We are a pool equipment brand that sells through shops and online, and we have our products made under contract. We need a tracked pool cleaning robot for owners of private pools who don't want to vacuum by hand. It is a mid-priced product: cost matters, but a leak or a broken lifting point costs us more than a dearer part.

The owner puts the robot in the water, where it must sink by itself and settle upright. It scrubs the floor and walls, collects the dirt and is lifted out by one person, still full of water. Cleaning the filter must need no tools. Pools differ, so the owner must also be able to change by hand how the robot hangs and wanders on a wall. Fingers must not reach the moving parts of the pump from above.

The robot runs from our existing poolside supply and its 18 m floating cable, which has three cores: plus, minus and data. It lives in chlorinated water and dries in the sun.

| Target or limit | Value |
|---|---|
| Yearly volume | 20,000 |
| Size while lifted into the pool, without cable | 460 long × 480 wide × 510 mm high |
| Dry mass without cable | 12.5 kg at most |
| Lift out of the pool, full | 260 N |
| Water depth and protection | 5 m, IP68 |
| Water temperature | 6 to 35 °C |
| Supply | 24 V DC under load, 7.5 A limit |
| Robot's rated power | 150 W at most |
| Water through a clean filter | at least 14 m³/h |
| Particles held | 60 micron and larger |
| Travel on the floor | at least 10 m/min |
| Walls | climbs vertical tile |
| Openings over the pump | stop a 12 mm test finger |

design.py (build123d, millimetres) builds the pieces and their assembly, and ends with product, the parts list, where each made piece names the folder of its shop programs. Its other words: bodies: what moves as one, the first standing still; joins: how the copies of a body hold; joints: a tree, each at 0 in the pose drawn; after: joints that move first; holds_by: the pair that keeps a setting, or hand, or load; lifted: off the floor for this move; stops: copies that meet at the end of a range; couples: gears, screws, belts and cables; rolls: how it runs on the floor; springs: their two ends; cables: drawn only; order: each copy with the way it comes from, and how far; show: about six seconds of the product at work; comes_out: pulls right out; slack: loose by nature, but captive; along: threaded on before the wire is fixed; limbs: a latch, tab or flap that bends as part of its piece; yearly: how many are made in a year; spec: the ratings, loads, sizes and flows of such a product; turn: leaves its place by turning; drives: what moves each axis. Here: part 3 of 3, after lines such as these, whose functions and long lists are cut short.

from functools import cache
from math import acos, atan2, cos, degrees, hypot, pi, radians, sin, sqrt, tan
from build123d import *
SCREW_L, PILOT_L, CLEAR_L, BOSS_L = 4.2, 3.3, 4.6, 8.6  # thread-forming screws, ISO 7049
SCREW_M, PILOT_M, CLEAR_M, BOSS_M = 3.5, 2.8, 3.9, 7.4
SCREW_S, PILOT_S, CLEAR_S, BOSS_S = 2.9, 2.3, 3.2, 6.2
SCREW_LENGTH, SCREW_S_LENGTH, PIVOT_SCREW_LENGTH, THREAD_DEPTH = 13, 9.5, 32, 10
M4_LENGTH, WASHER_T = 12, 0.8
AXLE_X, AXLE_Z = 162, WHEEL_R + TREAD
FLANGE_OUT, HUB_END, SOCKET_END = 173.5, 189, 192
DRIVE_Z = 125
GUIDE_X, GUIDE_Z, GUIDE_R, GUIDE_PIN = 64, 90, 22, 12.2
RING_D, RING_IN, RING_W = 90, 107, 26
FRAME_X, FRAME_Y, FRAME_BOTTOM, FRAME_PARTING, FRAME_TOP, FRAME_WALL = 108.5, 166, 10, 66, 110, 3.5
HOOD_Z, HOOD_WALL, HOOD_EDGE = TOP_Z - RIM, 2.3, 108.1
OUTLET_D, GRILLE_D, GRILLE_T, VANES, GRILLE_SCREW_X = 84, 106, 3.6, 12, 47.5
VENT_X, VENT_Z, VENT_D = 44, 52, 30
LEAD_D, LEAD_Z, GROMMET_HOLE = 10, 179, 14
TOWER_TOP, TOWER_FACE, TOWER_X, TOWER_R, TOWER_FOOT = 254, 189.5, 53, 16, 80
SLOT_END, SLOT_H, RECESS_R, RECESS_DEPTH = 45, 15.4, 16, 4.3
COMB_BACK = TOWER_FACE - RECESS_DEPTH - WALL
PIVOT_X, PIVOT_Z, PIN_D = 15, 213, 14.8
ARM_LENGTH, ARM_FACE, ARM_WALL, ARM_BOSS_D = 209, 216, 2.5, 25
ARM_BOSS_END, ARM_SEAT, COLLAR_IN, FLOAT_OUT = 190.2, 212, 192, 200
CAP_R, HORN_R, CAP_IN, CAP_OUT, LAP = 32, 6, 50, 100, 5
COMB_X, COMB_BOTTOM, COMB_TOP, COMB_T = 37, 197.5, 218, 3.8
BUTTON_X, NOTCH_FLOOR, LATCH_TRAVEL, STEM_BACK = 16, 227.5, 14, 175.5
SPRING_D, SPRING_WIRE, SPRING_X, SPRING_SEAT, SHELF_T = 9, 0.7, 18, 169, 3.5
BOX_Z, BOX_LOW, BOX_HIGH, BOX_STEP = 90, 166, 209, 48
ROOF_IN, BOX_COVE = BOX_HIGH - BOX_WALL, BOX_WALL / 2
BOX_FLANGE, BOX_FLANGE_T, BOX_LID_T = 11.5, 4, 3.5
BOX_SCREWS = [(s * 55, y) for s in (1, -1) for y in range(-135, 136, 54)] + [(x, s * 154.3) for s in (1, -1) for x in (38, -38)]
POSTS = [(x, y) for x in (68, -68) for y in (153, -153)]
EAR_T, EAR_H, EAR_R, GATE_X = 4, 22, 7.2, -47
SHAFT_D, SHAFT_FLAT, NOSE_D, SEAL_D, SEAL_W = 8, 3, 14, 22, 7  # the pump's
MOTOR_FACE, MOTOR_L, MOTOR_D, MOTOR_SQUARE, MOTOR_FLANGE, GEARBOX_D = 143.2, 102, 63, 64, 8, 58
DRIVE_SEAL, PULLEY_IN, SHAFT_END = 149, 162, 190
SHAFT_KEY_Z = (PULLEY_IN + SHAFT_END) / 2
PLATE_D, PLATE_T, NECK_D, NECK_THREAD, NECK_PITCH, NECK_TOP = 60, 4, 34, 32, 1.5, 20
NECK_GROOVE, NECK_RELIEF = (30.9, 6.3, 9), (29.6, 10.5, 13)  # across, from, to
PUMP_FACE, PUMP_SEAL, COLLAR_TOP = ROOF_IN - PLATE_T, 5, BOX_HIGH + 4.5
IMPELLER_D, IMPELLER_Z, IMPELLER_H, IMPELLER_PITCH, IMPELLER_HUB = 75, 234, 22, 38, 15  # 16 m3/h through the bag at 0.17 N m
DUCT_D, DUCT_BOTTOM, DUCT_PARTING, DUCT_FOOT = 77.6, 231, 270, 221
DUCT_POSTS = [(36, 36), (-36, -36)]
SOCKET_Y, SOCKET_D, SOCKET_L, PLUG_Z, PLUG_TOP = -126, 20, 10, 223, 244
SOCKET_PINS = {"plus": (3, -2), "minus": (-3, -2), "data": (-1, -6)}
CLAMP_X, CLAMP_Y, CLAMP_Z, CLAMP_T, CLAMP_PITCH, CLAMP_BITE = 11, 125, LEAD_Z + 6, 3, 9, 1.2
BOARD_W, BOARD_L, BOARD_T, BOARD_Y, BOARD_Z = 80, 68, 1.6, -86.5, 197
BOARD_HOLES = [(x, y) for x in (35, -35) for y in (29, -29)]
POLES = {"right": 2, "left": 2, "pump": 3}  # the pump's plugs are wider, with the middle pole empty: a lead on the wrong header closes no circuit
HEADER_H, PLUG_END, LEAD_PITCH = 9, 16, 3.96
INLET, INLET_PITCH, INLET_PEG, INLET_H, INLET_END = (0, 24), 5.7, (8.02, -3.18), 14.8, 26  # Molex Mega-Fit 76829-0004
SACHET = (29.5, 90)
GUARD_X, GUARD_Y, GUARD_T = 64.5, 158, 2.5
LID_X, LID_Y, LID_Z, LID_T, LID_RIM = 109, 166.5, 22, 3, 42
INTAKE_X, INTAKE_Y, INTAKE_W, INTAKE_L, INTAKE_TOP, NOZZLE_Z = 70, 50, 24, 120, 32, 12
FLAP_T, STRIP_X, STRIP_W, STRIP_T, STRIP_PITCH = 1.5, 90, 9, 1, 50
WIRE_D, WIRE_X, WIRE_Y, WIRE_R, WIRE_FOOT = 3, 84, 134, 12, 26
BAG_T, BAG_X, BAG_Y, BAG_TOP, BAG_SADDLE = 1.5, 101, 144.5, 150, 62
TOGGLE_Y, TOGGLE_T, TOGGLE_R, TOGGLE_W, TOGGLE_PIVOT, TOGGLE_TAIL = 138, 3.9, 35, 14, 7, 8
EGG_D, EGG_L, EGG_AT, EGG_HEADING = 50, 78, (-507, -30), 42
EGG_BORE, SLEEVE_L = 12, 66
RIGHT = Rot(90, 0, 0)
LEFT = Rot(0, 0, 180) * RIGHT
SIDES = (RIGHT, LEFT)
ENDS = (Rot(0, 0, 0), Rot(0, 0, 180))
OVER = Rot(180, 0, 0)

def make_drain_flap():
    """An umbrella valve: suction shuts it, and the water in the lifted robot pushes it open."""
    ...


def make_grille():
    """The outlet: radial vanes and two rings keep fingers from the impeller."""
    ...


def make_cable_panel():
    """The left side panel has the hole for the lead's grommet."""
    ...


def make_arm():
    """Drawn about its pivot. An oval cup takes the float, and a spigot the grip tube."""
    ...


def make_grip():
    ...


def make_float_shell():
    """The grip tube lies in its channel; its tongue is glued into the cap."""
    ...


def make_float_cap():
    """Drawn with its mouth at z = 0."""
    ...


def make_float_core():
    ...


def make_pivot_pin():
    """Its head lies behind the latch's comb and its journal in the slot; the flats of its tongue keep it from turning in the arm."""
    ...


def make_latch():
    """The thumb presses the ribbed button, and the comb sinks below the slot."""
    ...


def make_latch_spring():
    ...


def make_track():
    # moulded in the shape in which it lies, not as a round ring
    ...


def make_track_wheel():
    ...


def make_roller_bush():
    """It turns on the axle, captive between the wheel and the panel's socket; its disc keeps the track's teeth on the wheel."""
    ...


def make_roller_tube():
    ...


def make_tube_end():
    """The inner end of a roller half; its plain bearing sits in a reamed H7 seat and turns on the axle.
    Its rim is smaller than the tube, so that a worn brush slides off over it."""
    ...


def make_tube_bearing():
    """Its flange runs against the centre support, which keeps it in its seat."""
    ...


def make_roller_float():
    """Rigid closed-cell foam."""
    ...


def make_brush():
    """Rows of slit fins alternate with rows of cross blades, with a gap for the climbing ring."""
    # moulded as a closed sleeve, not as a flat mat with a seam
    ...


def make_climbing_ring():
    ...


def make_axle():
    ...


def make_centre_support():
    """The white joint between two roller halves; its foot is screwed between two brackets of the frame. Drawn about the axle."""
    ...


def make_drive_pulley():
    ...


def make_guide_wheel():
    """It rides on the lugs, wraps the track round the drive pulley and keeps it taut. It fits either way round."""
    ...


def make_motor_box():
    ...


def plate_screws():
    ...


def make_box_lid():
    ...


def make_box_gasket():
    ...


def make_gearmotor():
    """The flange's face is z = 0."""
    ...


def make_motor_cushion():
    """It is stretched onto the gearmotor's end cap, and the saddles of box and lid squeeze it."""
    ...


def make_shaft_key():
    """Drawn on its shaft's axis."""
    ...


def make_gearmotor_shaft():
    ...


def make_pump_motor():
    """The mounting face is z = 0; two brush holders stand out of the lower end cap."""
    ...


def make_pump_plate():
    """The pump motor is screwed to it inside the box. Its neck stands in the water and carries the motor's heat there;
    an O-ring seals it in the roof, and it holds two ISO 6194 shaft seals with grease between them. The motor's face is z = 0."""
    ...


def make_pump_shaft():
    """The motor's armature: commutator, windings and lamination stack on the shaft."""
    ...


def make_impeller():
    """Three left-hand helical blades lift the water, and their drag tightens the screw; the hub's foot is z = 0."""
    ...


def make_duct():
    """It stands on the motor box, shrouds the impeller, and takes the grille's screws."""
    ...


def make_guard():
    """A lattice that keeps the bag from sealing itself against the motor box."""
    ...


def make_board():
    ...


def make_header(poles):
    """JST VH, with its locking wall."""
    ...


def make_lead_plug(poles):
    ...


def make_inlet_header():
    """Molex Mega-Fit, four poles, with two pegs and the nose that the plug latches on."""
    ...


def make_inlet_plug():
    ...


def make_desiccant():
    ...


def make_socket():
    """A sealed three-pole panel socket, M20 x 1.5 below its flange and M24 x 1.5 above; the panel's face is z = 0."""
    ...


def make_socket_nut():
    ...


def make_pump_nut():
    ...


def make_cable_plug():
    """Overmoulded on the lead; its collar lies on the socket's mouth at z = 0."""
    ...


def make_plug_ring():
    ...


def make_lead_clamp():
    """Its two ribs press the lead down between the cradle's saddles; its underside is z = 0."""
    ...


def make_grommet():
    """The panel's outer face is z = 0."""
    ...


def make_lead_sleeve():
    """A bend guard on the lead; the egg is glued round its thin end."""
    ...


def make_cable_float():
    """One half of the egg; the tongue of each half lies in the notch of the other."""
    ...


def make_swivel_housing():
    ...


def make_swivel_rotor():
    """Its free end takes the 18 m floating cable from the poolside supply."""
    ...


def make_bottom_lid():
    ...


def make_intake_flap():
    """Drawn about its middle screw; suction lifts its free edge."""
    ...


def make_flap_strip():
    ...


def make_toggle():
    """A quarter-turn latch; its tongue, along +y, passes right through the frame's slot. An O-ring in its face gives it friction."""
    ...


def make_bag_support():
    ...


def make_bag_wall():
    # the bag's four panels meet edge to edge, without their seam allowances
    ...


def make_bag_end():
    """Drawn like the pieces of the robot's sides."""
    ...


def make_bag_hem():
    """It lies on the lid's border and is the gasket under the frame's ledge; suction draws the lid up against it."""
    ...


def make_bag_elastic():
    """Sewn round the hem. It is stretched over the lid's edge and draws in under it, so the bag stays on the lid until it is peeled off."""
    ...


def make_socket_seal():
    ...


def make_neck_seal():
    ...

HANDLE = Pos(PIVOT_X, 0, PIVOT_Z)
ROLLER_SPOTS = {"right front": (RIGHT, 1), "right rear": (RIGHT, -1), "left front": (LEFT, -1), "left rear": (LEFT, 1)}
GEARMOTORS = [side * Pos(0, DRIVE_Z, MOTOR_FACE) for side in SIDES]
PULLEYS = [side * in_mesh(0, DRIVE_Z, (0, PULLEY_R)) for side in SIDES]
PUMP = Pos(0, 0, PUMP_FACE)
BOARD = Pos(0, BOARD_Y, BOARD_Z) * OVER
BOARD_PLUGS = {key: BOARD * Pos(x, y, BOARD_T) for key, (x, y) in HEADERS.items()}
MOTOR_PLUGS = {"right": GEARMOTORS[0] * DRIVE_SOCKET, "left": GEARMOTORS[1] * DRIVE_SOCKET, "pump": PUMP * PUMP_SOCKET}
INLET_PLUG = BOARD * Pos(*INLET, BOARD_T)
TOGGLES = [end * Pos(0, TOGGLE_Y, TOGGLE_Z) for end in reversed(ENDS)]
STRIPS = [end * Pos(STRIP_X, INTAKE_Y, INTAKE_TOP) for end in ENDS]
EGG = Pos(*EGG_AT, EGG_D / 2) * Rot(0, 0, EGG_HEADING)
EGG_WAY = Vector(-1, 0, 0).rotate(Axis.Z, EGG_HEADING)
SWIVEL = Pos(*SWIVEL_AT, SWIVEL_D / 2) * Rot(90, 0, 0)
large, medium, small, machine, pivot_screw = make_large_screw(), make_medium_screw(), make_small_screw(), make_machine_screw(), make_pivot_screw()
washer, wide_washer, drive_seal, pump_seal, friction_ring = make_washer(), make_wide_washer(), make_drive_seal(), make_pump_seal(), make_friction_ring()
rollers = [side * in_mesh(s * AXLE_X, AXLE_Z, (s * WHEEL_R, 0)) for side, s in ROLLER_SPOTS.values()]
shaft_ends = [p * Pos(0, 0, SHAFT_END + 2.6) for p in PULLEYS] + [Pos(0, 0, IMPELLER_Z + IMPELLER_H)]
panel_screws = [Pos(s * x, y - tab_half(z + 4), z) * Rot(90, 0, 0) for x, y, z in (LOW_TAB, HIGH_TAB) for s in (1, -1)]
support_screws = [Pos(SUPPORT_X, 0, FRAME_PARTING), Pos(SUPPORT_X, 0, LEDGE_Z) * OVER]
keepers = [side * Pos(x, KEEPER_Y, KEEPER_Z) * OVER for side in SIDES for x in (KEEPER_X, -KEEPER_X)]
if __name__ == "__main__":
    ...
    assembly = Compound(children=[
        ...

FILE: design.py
        LEFT * make_cable_panel(),  # Cable panel-1
        *[side * place * large for side in SIDES for place in panel_screws],  # Panel screw
        Pos(0, 0, HOOD_Z) * make_grille(),  # Outlet grille-1
        *[Pos(x, 0, HOOD_Z + GRILLE_T / 2) * medium for x in (GRILLE_SCREW_X, -GRILLE_SCREW_X)],  # Grille screw
        *[side * Pos(x, VENT_Z, FRAME_Y) * make_drain_flap() for side in SIDES for x in (VENT_X, -VENT_X)],  # Drain flap

        *[HANDLE * side * make_arm() for side in SIDES],  # Handle arm
        HANDLE * RIGHT * make_grip(),  # Grip tube-1
        *[HANDLE * side * make_float_shell() for side in SIDES],  # Float shell
        *[HANDLE * side * Pos(0, 0, CAP_OUT) * Rot(0, 180, 0) * make_float_cap() for side in SIDES],  # Float cap
        *[HANDLE * side * make_float_core() for side in SIDES],  # Float core
        *[HANDLE * side * make_pivot_pin() for side in SIDES],  # Pivot pin
        *[HANDLE * side * Pos(0, 0, ARM_SEAT) * pivot_screw for side in SIDES],  # Pivot screw
        *[side * make_latch() for side in SIDES],  # Handle latch
        *[side * Pos(x, SPRING_SEAT, STEM_BACK) * Rot(-90, 0, 0) * make_latch_spring() for side in SIDES for x in (SPRING_X, -SPRING_X)],  # Latch spring
        *[place * wide_washer for place in keepers],  # Latch washer
        *[place * Pos(0, 0, WASHER_T) * small for place in keepers],  # Latch screw

        *[side * make_track() for side in SIDES],  # Track
        *[place * make_track_wheel() for place in rollers],  # Track wheel
        *[place * make_roller_bush() for place in rollers],  # Roller bush
        *[place * make_roller_tube() for place in rollers],  # Roller tube
        *[place * make_tube_end() for place in rollers],  # Tube end
        *[place * make_tube_bearing() for place in rollers],  # Tube bearing
        *[place * make_roller_float() for place in rollers],  # Roller float
        *[side * Pos(s * AXLE_X, AXLE_Z) * make_brush() for side, s in ROLLER_SPOTS.values()],  # Brush
        *[place * make_climbing_ring() for place in rollers],  # Climbing ring
        *[end * RIGHT * Pos(AXLE_X, AXLE_Z) * make_axle() for end in ENDS],  # Axle
        *[end * RIGHT * Pos(AXLE_X, AXLE_Z) * make_centre_support() for end in ENDS],  # Centre support
        *[end * place * medium for end in ENDS for place in support_screws],  # Support screw
        *[side * Pos(s * GUIDE_X, GUIDE_Z) * make_guide_wheel() for side, s in ROLLER_SPOTS.values()],  # Guide wheel
        *[place * make_drive_pulley() for place in PULLEYS],  # Drive pulley
        *[place * Pos(0, 0, SHAFT_KEY_Z) * make_shaft_key() for place in PULLEYS],  # Shaft key
        *[place * washer for place in shaft_ends],  # Shaft washer
        *[place * Pos(0, 0, WASHER_T) * machine for place in shaft_ends],  # Shaft screw

        Pos() * make_motor_box(),  # Motor box-1
        Pos() * make_box_lid(),  # Motor box lid-1
        Pos() * make_box_gasket(),  # Box gasket-1
        *[Pos(x, y, BOX_Z - BOX_LID_T) * OVER * medium for x, y in BOX_SCREWS],  # Box screw
        *[Pos(x, y, BOX_Z + EAR_T) * large for x, y in POSTS],  # Mounting screw
        *[place * make_gearmotor() for place in GEARMOTORS],  # Drive gearmotor
        *[place * Pos(0, 0, MOTOR_FACE) * make_gearmotor_shaft() for place in PULLEYS],  # Drive shaft
        *[place * make_motor_cushion() for place in GEARMOTORS],  # Motor cushion
        *[side * Pos(0, DRIVE_Z, DRIVE_SEAL) * drive_seal for side in SIDES],  # Drive seal
        PUMP * make_pump_motor(),  # Pump motor-1
        PUMP * make_pump_shaft(),  # Pump shaft-1
        PUMP * make_pump_plate(),  # Pump plate-1
        *[PUMP * Pos(x, y, PLATE_T) * machine for x, y in plate_screws()],  # Plate screw
        *[PUMP * Pos(0, 0, PUMP_SEAL + k * SEAL_W) * pump_seal for k in (0, 1)],  # Pump seal
        PUMP * Pos(0, 0, sum(NECK_GROOVE[1:]) / 2) * make_neck_seal(),  # Neck seal-1
        Pos(0, 0, COLLAR_TOP) * make_pump_nut(),  # Pump nut-1
        Pos(0, 0, IMPELLER_Z) * make_impeller(),  # Impeller-1
        Pos() * make_duct(),  # Impeller duct-1
        *[Pos(x, y, DUCT_FOOT + 3) * large for x, y in DUCT_POSTS],  # Duct screw
        BOARD * make_board(),  # Control board-1
        *[BOARD * Pos(x, y, BOARD_T) * small for x, y in BOARD_HOLES],  # Board screw
        *[BOARD_PLUGS[key] * make_header(POLES[key]) for key in ("right", "left")],  # Board header
        *[plugs[key] * make_lead_plug(POLES[key]) for plugs in (BOARD_PLUGS, MOTOR_PLUGS) for key in ("right", "left")],  # Lead plug
        BOARD_PLUGS["pump"] * make_header(POLES["pump"]),  # Pump header-1
        *[plugs["pump"] * make_lead_plug(POLES["pump"]) for plugs in (BOARD_PLUGS, MOTOR_PLUGS)],  # Pump plug
        INLET_PLUG * make_inlet_header(),  # Inlet header-1
        INLET_PLUG * make_inlet_plug(),  # Inlet plug-1
        Pos(*SACHET, BOX_Z) * make_desiccant(),  # Desiccant sachet-1
        Pos() * make_guard(),  # Motor guard-1
        *[Pos(x, y, FRAME_PARTING - GUARD_T) * OVER * large for x, y in POSTS],  # Guard screw

        Pos(0, SOCKET_Y, BOX_HIGH) * make_socket(),  # Cable socket-1
        Pos(0, SOCKET_Y, BOX_HIGH + 0.75) * make_socket_seal(),  # Socket seal-1
        Pos(0, SOCKET_Y, ROOF_IN - 5) * make_socket_nut(),  # Socket nut-1
        Pos(0, SOCKET_Y, PLUG_Z) * make_cable_plug(),  # Cable plug-1
        Pos(0, SOCKET_Y, PLUG_Z) * make_plug_ring(),  # Plug ring-1
        Pos(0, CLAMP_Y, CLAMP_Z) * make_lead_clamp(),  # Lead clamp-1
        *[Pos(x, CLAMP_Y, CLAMP_Z + CLAMP_T) * large for x in (CLAMP_X, -CLAMP_X)],  # Clamp screw
        LEFT * Pos(0, LEAD_Z, TOWER_FACE) * make_grommet(),  # Grommet-1
        *[EGG * Rot(turn, 0, 0) * make_cable_float() for turn in (0, 180)],  # Cable float
        EGG * Pos(EGG_L / 2, 0, 0) * Rot(0, 90, 0) * make_lead_sleeve(),  # Lead sleeve-1
        SWIVEL * make_swivel_housing(),  # Swivel housing-1
        SWIVEL * make_swivel_rotor(),  # Swivel rotor-1

        Pos() * make_bottom_lid(),  # Bottom lid-1
        *[place * make_intake_flap() for place in STRIPS],  # Intake flap
        *[place * Pos(0, 0, FLAP_T) * make_flap_strip() for place in STRIPS],  # Flap strip
        *[place * Pos(0, k * STRIP_PITCH, FLAP_T + STRIP_T) * small for place in STRIPS for k in (-1, 0, 1)],  # Strip screw
        *[place * make_toggle() for place in TOGGLES],  # Lid toggle
        *[place * Pos(0, 0, TOGGLE_T - 0.1) * friction_ring for place in TOGGLES],  # Friction ring
        *[place * OVER * washer for place in TOGGLES],  # Toggle washer
        *[place * OVER * Pos(0, 0, WASHER_T) * medium for place in TOGGLES],  # Toggle screw
        *[end * Pos(WIRE_X, 0, 0) * make_bag_support() for end in ENDS],  # Bag support
        Pos() * make_bag_wall(),  # Bag wall-1
        *[side * Pos(0, 0, BAG_Y - BAG_T) * make_bag_end() for side in SIDES],  # Bag end
        Pos(0, 0, LID_Z + LID_T) * make_bag_hem(),  # Bag hem-1
        Pos() * make_bag_elastic(),  # Bag elastic-1
    ])


# ---------------------------------------------------------------- product

BLUE, GREY, ORANGE, WHITE, BLACK = "#7aa3f5 plastic", "#77787b plastic", "#e88a26 plastic", "#f1f1ee plastic", "#1d1d1f plastic"
X, Y, Z = Vector(1, 0, 0), Vector(0, 1, 0), Vector(0, 0, 1)
HANDS = (("right", 1, -Y), ("left", 2, Y))  # each side's name, copy number and outward direction
HANDLE_SWING = (-97, 113)  # until the floats lie on the shoulders behind, or on the climbing rings in front
DRIVE_RPM, PUMP_RPM = 70, 2800


def made(name, material, finish, **more):
    return {name: {"folder": name.lower().replace(" ", "_"), "material": material, "finish": finish, **more}}


def bought(names, what, **more):
    return {name: {"bought": what, **more} for name in names.split(", ")}


def copies(name, *numbers):
    return [f"{name}-{n}" for n in numbers]


def tapped(d, pitch, places, z0, z1, male=False):
    return [{"male": male, "d": d, "pitch": pitch, "from": [x, y, z0], "to": [x, y, z1]} for x, y in places]


def put(names, way=None, travel=30, **more):
    return {"put": [names] if isinstance(names, str) else names, **({"from": way, "travel": travel} if way else {}), **more}


def spot(place, *point):
    return (place * Pos(*point)).position


def wire(finish, *through, d=2):
    return {"d": d, "finish": finish, "through": [[*(body or ["frame"]), at, Vector(way).normalized()] for at, way, *body in through]}


def pole(plugs, key, s):
    """Where a wire leaves one of a plug's two outer poles, downward."""
    return spot(plugs[key], s * (POLES[key] - 1) * LEAD_PITCH / 2, 1, PLUG_END)


def loop_up(x, y, end):
    """A wire comes down at (x, y) and turns through a half circle, up into a plug at end."""
    start = Vector(x, y, end.Z)
    return (start, -Z), ((start + end) / 2 - Z * (end - start).length / 2, end - start), (end, Z)


def motor_wires(s, colour):
    """One wire of each of the three motor leads: from the board between the saddle ribs, down a corner beside the pump, and up into the motor's plug."""
    def lead(key, dx, dy, *between):
        start, end = pole(BOARD_PLUGS, key, s), pole(MOTOR_PLUGS, key, s)
        return wire(colour, (start, -Z), ((start.X, start.Y + 9, 170), Y), *between, *loop_up(end.X + dx, end.Y + dy, end))
    span = 17 - 3.5 * s
    return [
        lead("right", span, 0, ((38 - 1.5 * s, -38 - 2 * s, 145), -Z)),
        lead("left", -span, 0, ((-39.5, -22, 166 + 2 * s), (0, 1, -0.3)), ((-39.5, 15, 145 + 2 * s), (0, 1, -0.8))),
        lead("pump", -9.5, -9.5, ((-18, -39 + 1.3 * s, 160), (-1, 0, -0.8))),
    ]


def inlet_wire(pin, colour, sx, sy):
    """From a pin of the socket down and round into the board's inlet plug."""
    x, y = SOCKET_PINS[pin]
    end = spot(INLET_PLUG, sx * INLET_PITCH / 2, sy * INLET_PITCH / 2, INLET_END)
    return wire(colour, ((x, SOCKET_Y + y, BOX_HIGH - SOCKET_L - 4), -Z), *loop_up(x, SOCKET_Y + y, end), d=2.4)


def roller_steps(k):
    """A roller half is built along its own axis, from the tube outward."""
    out = -Y if k <= 2 else Y
    return {"group": f"roller half {k}", "steps": [
        put(f"Roller tube-{k}"), put(f"Brush-{k}", out, 170), put(f"Climbing ring-{k}", out, 70),
        put(f"Tube end-{k}", -out), put(f"Tube bearing-{k}", -out), put(f"Roller float-{k}", out, 160), put(f"Track wheel-{k}", out)]}

def panel_steps(panel, k, out):
    return {"group": f"panel {k}", "steps": [
        put(panel), *([put("Grommet-1", out, 15)] if k == 2 else []), put(f"@latch {k}", -out, 40),
        put(copies("Latch washer", 2 * k - 1, 2 * k), -out), put(copies("Latch screw", 2 * k - 1, 2 * k), -out)]}


def float_steps(k, out):
    return {"group": f"float {k}", "steps": [put(f"Float shell-{k}"), put(f"Float core-{k}", -out, 120), put(f"Float cap-{k}", -out, 60)]}


product = {
    "name": "Tracked pool cleaning robot",
    "yearly": 20000,
    "pieces": {
        **made("Frame", "ABS", "#2c2d30 plastic"),
        **made("Hood", "ASA", BLUE),
        **made("Shoulder", "ASA", GREY),
        **made("Tie bar", "ABS", GREY),
        **made("Body float", "foam", WHITE),
        **made("Side panel", "ASA", BLUE),
        **made("Cable panel", "ASA", BLUE),
        **made("Outlet grille", "ASA", GREY),
        **made("Drain flap", "rubber EPDM", "black rubber"),
        **made("Handle arm", "ASA", ORANGE),
        **made("Grip tube", "ASA", ORANGE),
        **made("Float shell", "ASA", ORANGE),
        **made("Float cap", "ASA", "#70777f plastic"),
        **made("Float core", "foam", WHITE),
        **made("Pivot pin", "acetal (POM)", WHITE),
        **made("Handle latch", "acetal (POM)", "#c4c4c0 plastic"),
        **made("Latch spring", "stainless steel 304", "stainless steel"),
        **made("Track", "TPU", "#b9bab0 plastic"),
        **made("Track wheel", "ABS", WHITE),
        **made("Roller bush", "acetal (POM)", WHITE),
        **made("Roller tube", "PVC", WHITE),
        **made("Tube end", "ABS", WHITE),
        **made("Roller float", "foam", WHITE),
        **made("Brush", "TPE", "#aeadab plastic"),
        **made("Climbing ring", "foam", "#5a595b plastic"),
        **made("Axle", "stainless steel 316", "stainless steel"),
        **made("Centre support", "acetal (POM)", WHITE),
        **made("Guide wheel", "acetal (POM)", WHITE),
        **made("Drive pulley", "acetal (POM)", WHITE),
        **made("Motor box", "PP-GF30", BLACK),
        **made("Motor box lid", "PP-GF30", BLACK),
        **made("Motor cushion", "rubber EPDM", "black rubber"),
        **made("Pump plate", "aluminium 6061-T6", "dark grey aluminium", threads=tapped(NECK_THREAD, NECK_PITCH, [(0, 0)], NECK_TOP, NECK_RELIEF[2], True)),
        **made("Lead clamp", "PP-GF30", BLACK),
        **made("Impeller", "acetal (POM)", "#ead9a0 plastic"),
        **made("Impeller duct", "ABS", GREY),
        **made("Motor guard", "PP", "#b5b7ba plastic"),
        **made("Control board", "FR4", "green"),
        **made("Cable float", "foam", "#6f86dc plastic"),
        **made("Bottom lid", "ABS", "#d9d8d0 plastic"),
        **made("Intake flap", "rubber EPDM", "black rubber"),
        **made("Flap strip", "stainless steel 316", "stainless steel"),
        **made("Lid toggle", "acetal (POM)", GREY),
        **made("Bag support", "stainless steel 316", "stainless steel"),
        **made("Bag wall", "felt", "white"),  # polyester needle felt, 50 micron
        **made("Bag end", "felt", "white"),
        **made("Bag hem", "felt", "white"),
        **bought("Bag elastic", "woven elastic binding tape, 14 wide, chlorine-proof", finish="white", material="fabric", grams=9),
        **bought("Pivot screw", f"TAPPING {SCREW_L}x{PIVOT_SCREW_LENGTH}", finish="stainless steel", material="stainless steel 316"),
        **bought("Panel screw, Tie screw, Mounting screw, Duct screw, Guard screw, Clamp screw", f"TAPPING {SCREW_L}x{SCREW_LENGTH}", finish="stainless steel", material="stainless steel 316"),
        **bought("Grille screw, Support screw, Box screw, Toggle screw", f"TAPPING {SCREW_M}x{SCREW_LENGTH}", finish="stainless steel", material="stainless steel 316"),
        **bought("Board screw, Strip screw, Latch screw", f"TAPPING {SCREW_S}x{SCREW_S_LENGTH}", finish="stainless steel", material="stainless steel 316"),
        # these two have a locking patch on the thread
        **bought("Shaft screw, Plate screw", f"ISO7045 M4x{M4_LENGTH}", finish="stainless steel", material="stainless steel 316"),
        **bought("Shaft washer, Toggle washer", "ISO7089 M4", finish="stainless steel", material="stainless steel 316"),
        **bought("Latch washer", "wide washer ISO 7093 for M3, 3.2 x 9 x 0.8", finish="stainless steel", material="stainless steel 316", grams=0.35),
        **bought("Pump seal", "pressure-type rotary shaft seal 8 x 22 x 7 NBR, 3 bar at 3000 rpm, stainless spring", finish="black rubber", material="rubber NBR", grams=3.5),
        **bought("Drive seal", "pressure-type rotary shaft seal 12 x 22 x 7 NBR, 3 bar at 100 rpm, stainless spring", finish="black rubber", material="rubber NBR", grams=3.5),
        **bought("Neck seal", "ORING 30x2", finish="black rubber", material="rubber EPDM"),
        **bought("Pump nut", "lock nut M32 x 1.5", finish=BLACK, material="PA6-GF30", grams=6, threads=tapped(NECK_THREAD, NECK_PITCH, [(0, 0)], 0, 7)),
        **bought("Shaft key", "parallel key DIN 6885 A 4 x 4 x 25", finish="stainless steel", material="stainless steel 316", grams=3),
        **bought("Tube bearing", "flanged polymer plain bearing ISO 3547, 8 x 10 x 9.5", finish=WHITE, material="acetal (POM)", grams=0.6),
        **bought("Blanking plug", "rubber blanking grommet for an 11 mm hole", finish="black rubber", material="rubber EPDM", grams=1),
        **bought("Box gasket", "O-ring 238 x 3 NBR", finish="black rubber", material="rubber NBR", grams=7),
        **bought("Friction ring", "ORING 7x1.5", finish="black rubber", material="rubber EPDM"),
        **bought("Socket seal", "ORING 22x2", finish="black rubber", material="rubber EPDM"),
        **bought("Drive gearmotor", "brushed DC gear motor 24 V 25 W, 63 mm, 50:1, 70 rpm, 2 N m, with suppression capacitors and JST VH socket", finish="aluminium", grams=1230),
        **bought("Drive shaft", "brushed DC gear motor 24 V 25 W, 63 mm, 50:1, 70 rpm, 2 N m, with suppression capacitors and JST VH socket", finish="stainless steel", material="stainless steel 316", grams=70,
                 threads=tapped(4, 0.7, [(0, 0)], SHAFT_END - MOTOR_FACE, SHAFT_END - MOTOR_FACE - 12)),
        **bought("Pump motor", "brushed DC motor 24 V 85 W, 70 mm, 2800 rpm, 0.2 N m, with suppression capacitors and JST VH socket", finish="blackened steel", grams=960,
                 threads=tapped(4, 0.7, plate_screws(), 0, -10)),
        **bought("Pump shaft", "brushed DC motor 24 V 85 W, 70 mm, 2800 rpm, 0.2 N m, with suppression capacitors and JST VH socket", finish="stainless steel", material="stainless steel 316", grams=490,
                 threads=tapped(4, 0.7, [(0, 0)], IMPELLER_Z + IMPELLER_H - 3 - PUMP_FACE, IMPELLER_Z + IMPELLER_H - 15 - PUMP_FACE)),
        **bought("Board header", "JST VH header B2P-VH, 2 poles, 10 A", finish=WHITE, grams=0.6),
        **bought("Lead plug", "JST VH plug VHR-2N, 2 poles, 10 A", finish=WHITE, grams=0.6),
        **bought("Pump header", "JST VH header B3P-VH, 3 poles, 10 A", finish=WHITE, grams=0.9),
        **bought("Pump plug", "JST VH plug VHR-3N, 3 poles, 10 A", finish=WHITE, grams=0.8),
        **bought("Inlet header", "Molex Mega-Fit header 76829-0004, 4 poles, 23 A", finish=BLACK, grams=4),
        **bought("Inlet plug", "Molex Mega-Fit plug 170001-0104, 4 poles, 23 A", finish=BLACK, grams=4),
        **bought("Desiccant sachet", "silica gel sachet 10 g", finish="#c9a477 paint", material="fabric", grams=10),
        **bought("Cable socket", "IP68 panel socket M20, 3 poles, 16 A, keyed", finish=BLACK, material="PBT-GF30", grams=14,
                 threads=tapped(SOCKET_D, 1.5, [(0, 0)], 0, -SOCKET_L, True) + tapped(24, 1.5, [(0, 0)], PLUG_Z - BOX_HIGH, 3, True)),
        **bought("Socket nut", "lock nut M20 x 1.5", finish=BLACK, material="PA6-GF30", grams=2, threads=tapped(SOCKET_D, 1.5, [(0, 0)], 0, 5)),
        **bought("Cable plug", "IP68 cable plug, 3 poles, 16 A, keyed, overmoulded", finish=BLACK, material="PBT-GF30", grams=12),
        **bought("Plug ring", "coupling ring M24 x 1.5", finish=WHITE, material="acetal (POM)", grams=6, threads=tapped(24, 1.5, [(0, 0)], -9, 3)),
        **bought("Grommet", "rubber sleeve grommet for 10 mm cable in a 14 mm hole", finish="black rubber", material="rubber EPDM", grams=2),
        **bought("Lead sleeve", "rubber bend guard for 10 mm cable, 144 long", finish="black rubber", material="rubber EPDM", grams=12),
        **bought("Swivel housing, Swivel rotor", "IP68 cable swivel with slip ring and cable glands, 3 poles, 16 A", finish=WHITE, material="acetal (POM)", grams=45),
    },
    "bodies": {
        "frame": ["Frame-1"],
        **{f"{hand} pulley": [f"{name}-{k}" for name in ("Drive shaft", "Shaft key", "Drive pulley", "Shaft washer", "Shaft screw")] for hand, k, _ in HANDS},
        **{f"{place} roller": [f"{name}-{k}" for name in ("Track wheel", "Roller bush", "Roller tube", "Tube end", "Tube bearing", "Roller float", "Brush", "Climbing ring")]
           for k, place in enumerate(ROLLER_SPOTS, 1)},
        **{f"{place} guide": [f"Guide wheel-{k}"] for k, place in enumerate(ROLLER_SPOTS, 1)},
        "impeller": ["Pump shaft-1", "Impeller-1", "Shaft washer-3", "Shaft screw-3"],
        "handle": ["Grip tube-1", *[c for name in ("Handle arm", "Float shell", "Float cap", "Float core", "Pivot pin", "Pivot screw") for c in copies(name, 1, 2)]],
        **{f"{hand} latch": [f"Handle latch-{k}"] for hand, k, _ in HANDS},
        "lid": ["Bottom lid-1", "Bag wall-1", "Bag hem-1", "Bag elastic-1", *copies("Strip screw", *range(1, 7)),
                *[c for name in ("Bag end", "Intake flap", "Flap strip", "Friction ring", "Toggle washer", "Toggle screw", "Bag support") for c in copies(name, 1, 2)]],
        **{f"{hand} toggle": [f"Lid toggle-{k}"] for hand, k, _ in HANDS},
        "cable float": ["Cable float-1", "Cable float-2", "Lead sleeve-1"],
        "swivel housing": ["Swivel housing-1"],
        "swivel rotor": ["Swivel rotor-1"],
    },
    "joins": [
        *[[f"{a}-{k}", f"{b}-{k}", "press"] for k in (1, 2, 3, 4) for a, b in (
            ("Tube bearing", "Tube end"), ("Roller bush", "Track wheel"), ("Brush", "Roller tube"), ("Climbing ring", "Brush"))],
        *[[f"{end}-{k}", f"Roller tube-{k}", "glue"] for k in (1, 2, 3, 4) for end in ("Track wheel", "Tube end")],
        *[[f"Drain flap-{k}", "Frame-1", "snap"] for k in (1, 2, 3, 4)],
        *[[header, "Control board-1", "solder"] for header in (*copies("Board header", 1, 2), "Pump header-1", "Inlet header-1")],
        # each plug also latches on its header
        *[[f"Lead plug-{k}", header, "press"] for k, header in enumerate((*copies("Board header", 1, 2), *copies("Drive gearmotor", 1, 2)), 1)],
        ["Pump plug-1", "Pump header-1", "press"],
        ["Pump plug-2", "Pump motor-1", "press"],
        ["Inlet plug-1", "Inlet header-1", "press"],
        *[join for k in (1, 2) for join in (
            [f"Handle arm-{k}", "Grip tube-1", "glue"], [f"Float shell-{k}", f"Handle arm-{k}", "glue"], [f"Float cap-{k}", f"Float shell-{k}", "glue"],
            [f"Bag support-{k}", "Bottom lid-1", "glue"], [f"Bag end-{k}", "Bag wall-1", "sew"], [f"Bag end-{k}", "Bag hem-1", "sew"],
            [f"Drive seal-{k}", "Motor box-1", "press"], [f"Pump seal-{k}", "Pump plate-1", "press"],
            [f"Motor cushion-{k}", f"Drive gearmotor-{k}", "press"], [f"Body float-{k}", f"Tie bar-{k}", "press"])],
        ["Bag wall-1", "Bag hem-1", "sew"],
        ["Bag elastic-1", "Bag hem-1", "sew"],
        ["Bag elastic-1", "Bottom lid-1", "press"],
        ["Cable float-1", "Cable float-2", "glue"],
        ["Desiccant sachet-1", "Motor box lid-1", "press"],  # the soft sachet is tucked into its fence
        ["Grommet-1", "Cable panel-1", "snap"],
        ["Blanking plug-1", "Shoulder-1", "snap"],
        *[["Lead sleeve-1", half, "glue"] for half in copies("Cable float", 1, 2)],
    ],
    "joints": [
        *[{"name": f"{hand} drive", "type": "hinge", "on": "frame", "moves": f"{hand} pulley", "at": out * PULLEY_IN + Z * DRIVE_Z, "axis": Y} for hand, _, out in HANDS],
        *[{"name": f"{place} roller", "type": "hinge", "on": "frame", "moves": f"{place} roller", "at": spot(side, s * AXLE_X, AXLE_Z, RING_IN), "axis": Y} for place, (side, s) in ROLLER_SPOTS.items()],
        *[{"name": f"{place} guide", "type": "hinge", "on": "frame", "moves": f"{place} guide", "at": spot(side, s * GUIDE_X, GUIDE_Z, HUB_END), "axis": Y} for place, (side, s) in ROLLER_SPOTS.items()],
        {"name": "pump", "type": "hinge", "on": "frame", "moves": "impeller", "at": Z * PUMP_FACE, "axis": Z},
        *[{"name": f"{hand} latch", "type": "slide", "on": "frame", "moves": f"{hand} latch", "at": out * COMB_BACK + Z * PIVOT_Z, "axis": -Z, "range": [0, LATCH_TRAVEL]} for hand, _, out in HANDS],
        {"name": "handle", "type": "turn-slide", "on": "frame", "moves": "handle", "at": HANDLE.position, "axis": X, "about": Y,
         "range": {"slide": [-SLOT_END - PIVOT_X, SLOT_END - PIVOT_X], "turn": HANDLE_SWING},
         "after": {"right latch": LATCH_TRAVEL, "left latch": LATCH_TRAVEL}, "holds_by": "load"},  # its floats keep it upright in water
        {"name": "lid", "type": "slide", "on": "frame", "moves": "lid", "at": Z * LID_Z, "axis": -Z, "range": [0, BAG_TOP], "comes_out": True, "lifted": True,
         "after": {"right toggle": 90, "left toggle": 90}, "holds_by": ["Lid toggle-1", "Frame-1"]},
        *[{"name": f"{hand} toggle", "type": "hinge", "on": "lid", "moves": f"{hand} toggle", "at": TOGGLES[k - 1].position, "axis": Z, "range": [0, 90],
           "holds_by": [f"Friction ring-{k}", f"Lid toggle-{k}"]} for hand, k, _ in HANDS],
        {"name": "cable float", "type": "ball", "on": "frame", "moves": "cable float", "at": (0, ARM_FACE + 6, LEAD_Z), "axis": Y, "slack": True},
        {"name": "swivel housing", "type": "ball", "on": "cable float", "moves": "swivel housing", "at": spot(EGG, -EGG_L / 2, 0, 0), "axis": EGG_WAY, "slack": True},
        {"name": "swivel", "type": "hinge", "on": "swivel housing", "moves": "swivel rotor", "at": SWIVEL.position, "axis": Y},
    ],
    "stops": [
        *[{"joint": f"{hand} latch", "at": at, "between": [f"Handle latch-{k}", panel]} for (hand, k, _), panel in zip(HANDS, ("Side panel-1", "Cable panel-1")) for at in (0, LATCH_TRAVEL)],
        *[{"joint": f"{hand} toggle", "at": at, "between": [f"Lid toggle-{k}", "Bottom lid-1"]} for hand, k, _ in HANDS for at in (0, 90)],
    ],
    "couples": [
        *[{"follows": f"{place} roller", "drive": f"{place.split()[0]} drive", "between": [f"Track wheel-{k}", f"Drive pulley-{(k + 1) // 2}"], "belt": f"Track-{(k + 1) // 2}"}
          for k, place in enumerate(ROLLER_SPOTS, 1)],
        *[{"follows": f"{place} guide", "drive": f"{place.split()[0]} drive", "between": [f"Guide wheel-{k}", f"Drive pulley-{(k + 1) // 2}"], "belt": f"Track-{(k + 1) // 2}", "crossed": True}
          for k, place in enumerate(ROLLER_SPOTS, 1)],
    ],
    "drives": [
        *[{"joint": f"{hand} drive", "by": [f"Drive gearmotor-{k}", f"Drive shaft-{k}"], "rated": 2, "peak": 5, "speed": DRIVE_RPM * 6} for hand, k, _ in HANDS],
        {"joint": "pump", "by": ["Pump motor-1", "Pump shaft-1"], "rated": 0.2, "peak": 0.4, "speed": PUMP_RPM * 6},
    ],
    "rolls": {"along": X, "wheels": [[f"{place} roller", f"Climbing ring-{k}"] for k, place in enumerate(ROLLER_SPOTS, 1)], "driven_by": "right front roller"},
    "limbs": [{"name": f"intake {k}", "of": f"Intake flap-{k}", "box": [[-40, -INTAKE_L, -1], [-STRIP_W / 2 - 1.5, INTAKE_L, 3]],
               "at": spot(place, -STRIP_W / 2 - 1.5, 0, FLAP_T), "axis": spot(place, 0, 1, 0) - place.position, "range": [0, 60]} for k, place in enumerate(STRIPS, 1)],
    "springs": [{"copy": f"Latch spring-{2 * k - 1 + n}", "from": ["frame", spot(SIDES[k - 1], x, SPRING_SEAT, STEM_BACK)], "to": [f"{hand} latch", spot(SIDES[k - 1], x, COMB_BOTTOM, STEM_BACK)]}
                for hand, k, _ in HANDS for n, x in enumerate((SPRING_X, -SPRING_X))],
    # Supply: the poolside unit (left out; 30 V DC open, 24 V under load, 180 W = 7.5 A; its switch is the stop) feeds the swivel, the lead,
    # the plug and socket (3 x 1.5 mm2, all 16 A) and J1 on the board (23 A); F1 is 8 A, slow. The robot runs on 5.9 A.
    # +24V rail: bridge U3 and J2 to the right gearmotor, bridge U4 and J3 to the left one (1.2 A each; the bridges chop at 3 A, the 5 N m peak);
    # driver U7, switch Q1 and J4 to the pump motor (3.5 A; comparator U5 chops at 7 A, the 0.4 N m peak). Each lead has two 0.75 mm2 wires;
    # the drives' leads have two-pole plugs and the pump's three-pole ones.
    # Chopped at standstill, all three peaks together take 5 A from the supply. Controller U2 reads the three shunts, ramps each start,
    # throttles the pump to keep the sum under 7.5 A at its peaks and at 6.25 A (150 W) lastingly, and stops a motor that stays at its limit for 0.3 s (a jam); the pump's current tells a full bag.
    # +5V rail from U1, 15 mA: U5, U7 and regulator U8. +3V3 rail: U2 and the accelerometer and gyro U6, which tell slope, wall and heading.
    # Thermistor R1 on the board tells U2 the air's temperature: at 58 degrees U2 pauses the motors, until it is back at 50.
    # The lead's third core brings the remote's commands to U2 and takes its reports back through Q3. There is no brake and no encoder.
    # The lead's bare end is threaded outward through shoulder, grommet and sleeve, and then wired into the swivel.
    "cables": [
        wire("black rubber", ((0, SOCKET_Y, PLUG_TOP), Z), ((-26, -98, 278), (-0.65, 0.76, 0)), ((-60, -40, 262), (-0.15, 1, -0.35)), ((-56, 30, 232), (0.25, 1, -0.55)),
             ((0, CLAMP_Y - 14, LEAD_Z), Y), ((0, ARM_FACE + 6, LEAD_Z), Y), ((-70, 275, 145), (-1, 0.1, -0.7)), ((-270, 200, 40), (-1, -0.8, -0.3)),
             *[(spot(EGG, x, 0, 0), EGG_WAY, "cable float") for x in (EGG_L / 2 + SLEEVE_L, 0, -EGG_L / 2)], (SWIVEL.position, -Y, "swivel housing"), d=LEAD_D),
        *motor_wires(1, "red plastic"), *motor_wires(-1, "black plastic"),
        inlet_wire("plus", "red plastic", 1, 1), inlet_wire("minus", "black plastic", -1, 1), inlet_wire("data", "white plastic", -1, -1),
    ],
    "order": [
        {"group": "board", "steps": [put("Control board-1"), put([*copies("Board header", 1, 2), "Pump header-1", "Inlet header-1"], -Z, 15)]},
        {"group": "box lid", "steps": [put("Motor box lid-1"), put(["Box gasket-1", "Desiccant sachet-1"], Z, 15)]},
        *[{"group": f"drive {k}", "steps": [put([f"Drive gearmotor-{k}", f"Drive shaft-{k}"]), put(f"Motor cushion-{k}", -out, 25)]} for _, k, out in HANDS],
        {"group": "plate", "steps": [put("Pump plate-1"), put("Pump seal-1", Z), put("Pump seal-2", Z), put("Neck seal-1", Z)]},
        {"group": "pump", "steps": [put(["Pump motor-1", "Pump shaft-1"]), put("@plate", Z, 60), put(copies("Plate screw", 1, 2), Z)]},
        # the leads are plugged into the board while the box is empty, and into the motors at the box's mouth
        {"group": "motor unit", "steps": [
            put("Motor box-1"), put("Drive seal-1", -Y, 15), put("Drive seal-2", Y, 15), put("Socket seal-1", Z), put("Cable socket-1", Z), put("Socket nut-1", -Z, 120),
            put("@board", -Z, 120), put(copies("Board screw", 1, 2, 3, 4), -Z, 120), put([*copies("Lead plug", 1, 2), "Pump plug-1", "Inlet plug-1"], -Z, 120),
            *[step for _, k, out in HANDS for step in (
                put(f"@drive {k}", path=[out * -50, Z * -80]), put(f"Shaft key-{k}", spot(PULLEYS[k - 1], 1, 0, 0) - PULLEYS[k - 1].position, 10))],
            put("@pump", -Z, 170), put("Pump nut-1", Z, 50), put([*copies("Lead plug", 3, 4), "Pump plug-2"], -Z, 40),
            put("@box lid", -Z), put(copies("Box screw", *range(1, len(BOX_SCREWS) + 1)), -Z),
            put("Impeller-1", Z), put("Shaft washer-3", Z), put("Shaft screw-3", Z), put("Impeller duct-1", Z, 60), put(copies("Duct screw", 1, 2), Z, 80)]},
        *[roller_steps(k) for k in (1, 2, 3, 4)],
        *[{"group": f"latch {k}", "steps": [put(f"Handle latch-{k}"), put(copies("Latch spring", 2 * k - 1, 2 * k), -Z, 15), put(f"Pivot pin-{k}", path=[Z * 12, out * 20])]} for _, k, out in HANDS],
        panel_steps("Side panel-1", 1, -Y), panel_steps("Cable panel-1", 2, Y), float_steps(1, -Y), float_steps(2, Y),
        {"group": "handle", "steps": [put("Grip tube-1"), put("@float 1", -Y, 160), put("@float 2", Y, 160), put("Handle arm-1", -Y, 40), put("Handle arm-2", Y, 40)]},
        {"group": "right shoulder", "steps": [put("Shoulder-1"), put("Blanking plug-1", -Y, 10), put(copies("Tie bar", 1, 2), Y), put(copies("Tie screw", 1, 2), -Y), put(copies("Body float", 1, 2), Y, 300)]},
        {"group": "egg", "steps": [put("Cable float-1"), put("Lead sleeve-1", Z), put("Cable float-2", Z)]},
        {"group": "bag", "steps": [put("Bag wall-1"), put("Bag end-1", -Y), put("Bag end-2", Y), put("Bag hem-1", -Z)]},
        {"group": "lid", "steps": [
            put("Bottom lid-1"), put(copies("Intake flap", 1, 2), Z), put(copies("Flap strip", 1, 2), Z), put(copies("Strip screw", *range(1, 7)), Z),
            put(copies("Friction ring", 1, 2), -Z), put(copies("Bag support", 1, 2), Z), put("@bag", Z, 140), put("Bag elastic-1", in_place="opened")]},
        put("Frame-1"), put(copies("Drain flap", 1, 2), -Y, 15), put(copies("Drain flap", 3, 4), Y, 15),
        put("Centre support-1", X), put("Centre support-2", -X), put(copies("Support screw", 1, 3), Z), put(copies("Support screw", 2, 4), -Z),
        put("@motor unit", Z, 60), put(copies("Mounting screw", 1, 2, 3, 4), Z, 40), put("Motor guard-1", -Z, 100), put(copies("Guard screw", 1, 2, 3, 4), -Z, 70),
        put("Cable plug-1", Z), put("Plug ring-1", Z, 40), put("Lead clamp-1", Z), put(copies("Clamp screw", 1, 2), Z),
        put("Hood-1", -Y, 300), put("Outlet grille-1", Z), put(copies("Grille screw", 1, 2), Z),
        put("@right shoulder", -Y, 340), put("Shoulder-2", Y, 90), put(copies("Tie screw", 3, 4), Y), put(copies("Axle", 1, 2), Y, 250),
        # the panels' screws are driven straight up through the open bottom
        *[step for _, k, out in HANDS for step in (
            put(f"Drive pulley-{k}", out, 40), put(f"Shaft washer-{k}", out), put(f"Shaft screw-{k}", out),
            put(f"@roller half {2 * k - 1}", out, 210), put(f"@roller half {2 * k}", out, 210), put(f"Track-{k}", out, 40),
            put(copies("Roller bush", 2 * k - 1, 2 * k), out, 40), put(copies("Guide wheel", 2 * k - 1, 2 * k), out, 40),
            put(f"@panel {k}", out, 70), put(copies("Panel screw", *range(4 * k - 3, 4 * k + 1)), -Z, 200))],
        put("@handle", path=[Z * -18, X * 300]), put("Pivot screw-1", -Y, 40), put("Pivot screw-2", Y, 40),
        put("@lid", -Z, 160), *[put(f"Lid toggle-{k}", -Z, turn={"at": TOGGLES[k - 1].position, "axis": Z, "angle": 90}) for k in (1, 2)],
        put(copies("Toggle washer", 1, 2), -Z), put(copies("Toggle screw", 1, 2), -Z), put("@egg", Z, 60), put(["Swivel housing-1", "Swivel rotor-1"], Z, 40),
    ],
    "show": [
        {"move": {"pump": 1440, "intake 1": 50, "intake 2": 50}, "seconds": 1},
        {"move": {"right drive": 420, "left drive": 420, "pump": 5040, "handle.turn": -25}, "seconds": 2},
        {"move": {"right drive": 0, "left drive": 0, "pump": 8640, "handle.turn": 25}, "seconds": 2},
        {"move": {"pump": 10080, "handle.turn": 0, "intake 1": 0, "intake 2": 0}, "seconds": 1},
    ],
    # Heat: about 25 W of the pump's 34 W of loss leave through the pump plate's wetted neck. The rest, the drives' 13 W at their usual
    # load and the board's 2 W go through the box's wall (1.1 W/K), so its air runs 22 degrees over the water.
    "spec": {"size": [None, 432, 455], "grams": 10000, "volts": 24, "watts": 150, "ip": 68, "depth_m": 5, "use": "wet, outdoor", "celsius": [6, 35], "ambient": 60,
             "loads": [{"on": "Grip tube-1", "newtons": 260, "way": Z},  # lifted out of the pool, full of water
                       {"on": "Bottom lid-1", "newtons": 180, "way": -Z, "at": Z * (LID_Z + LID_T)}]},
}
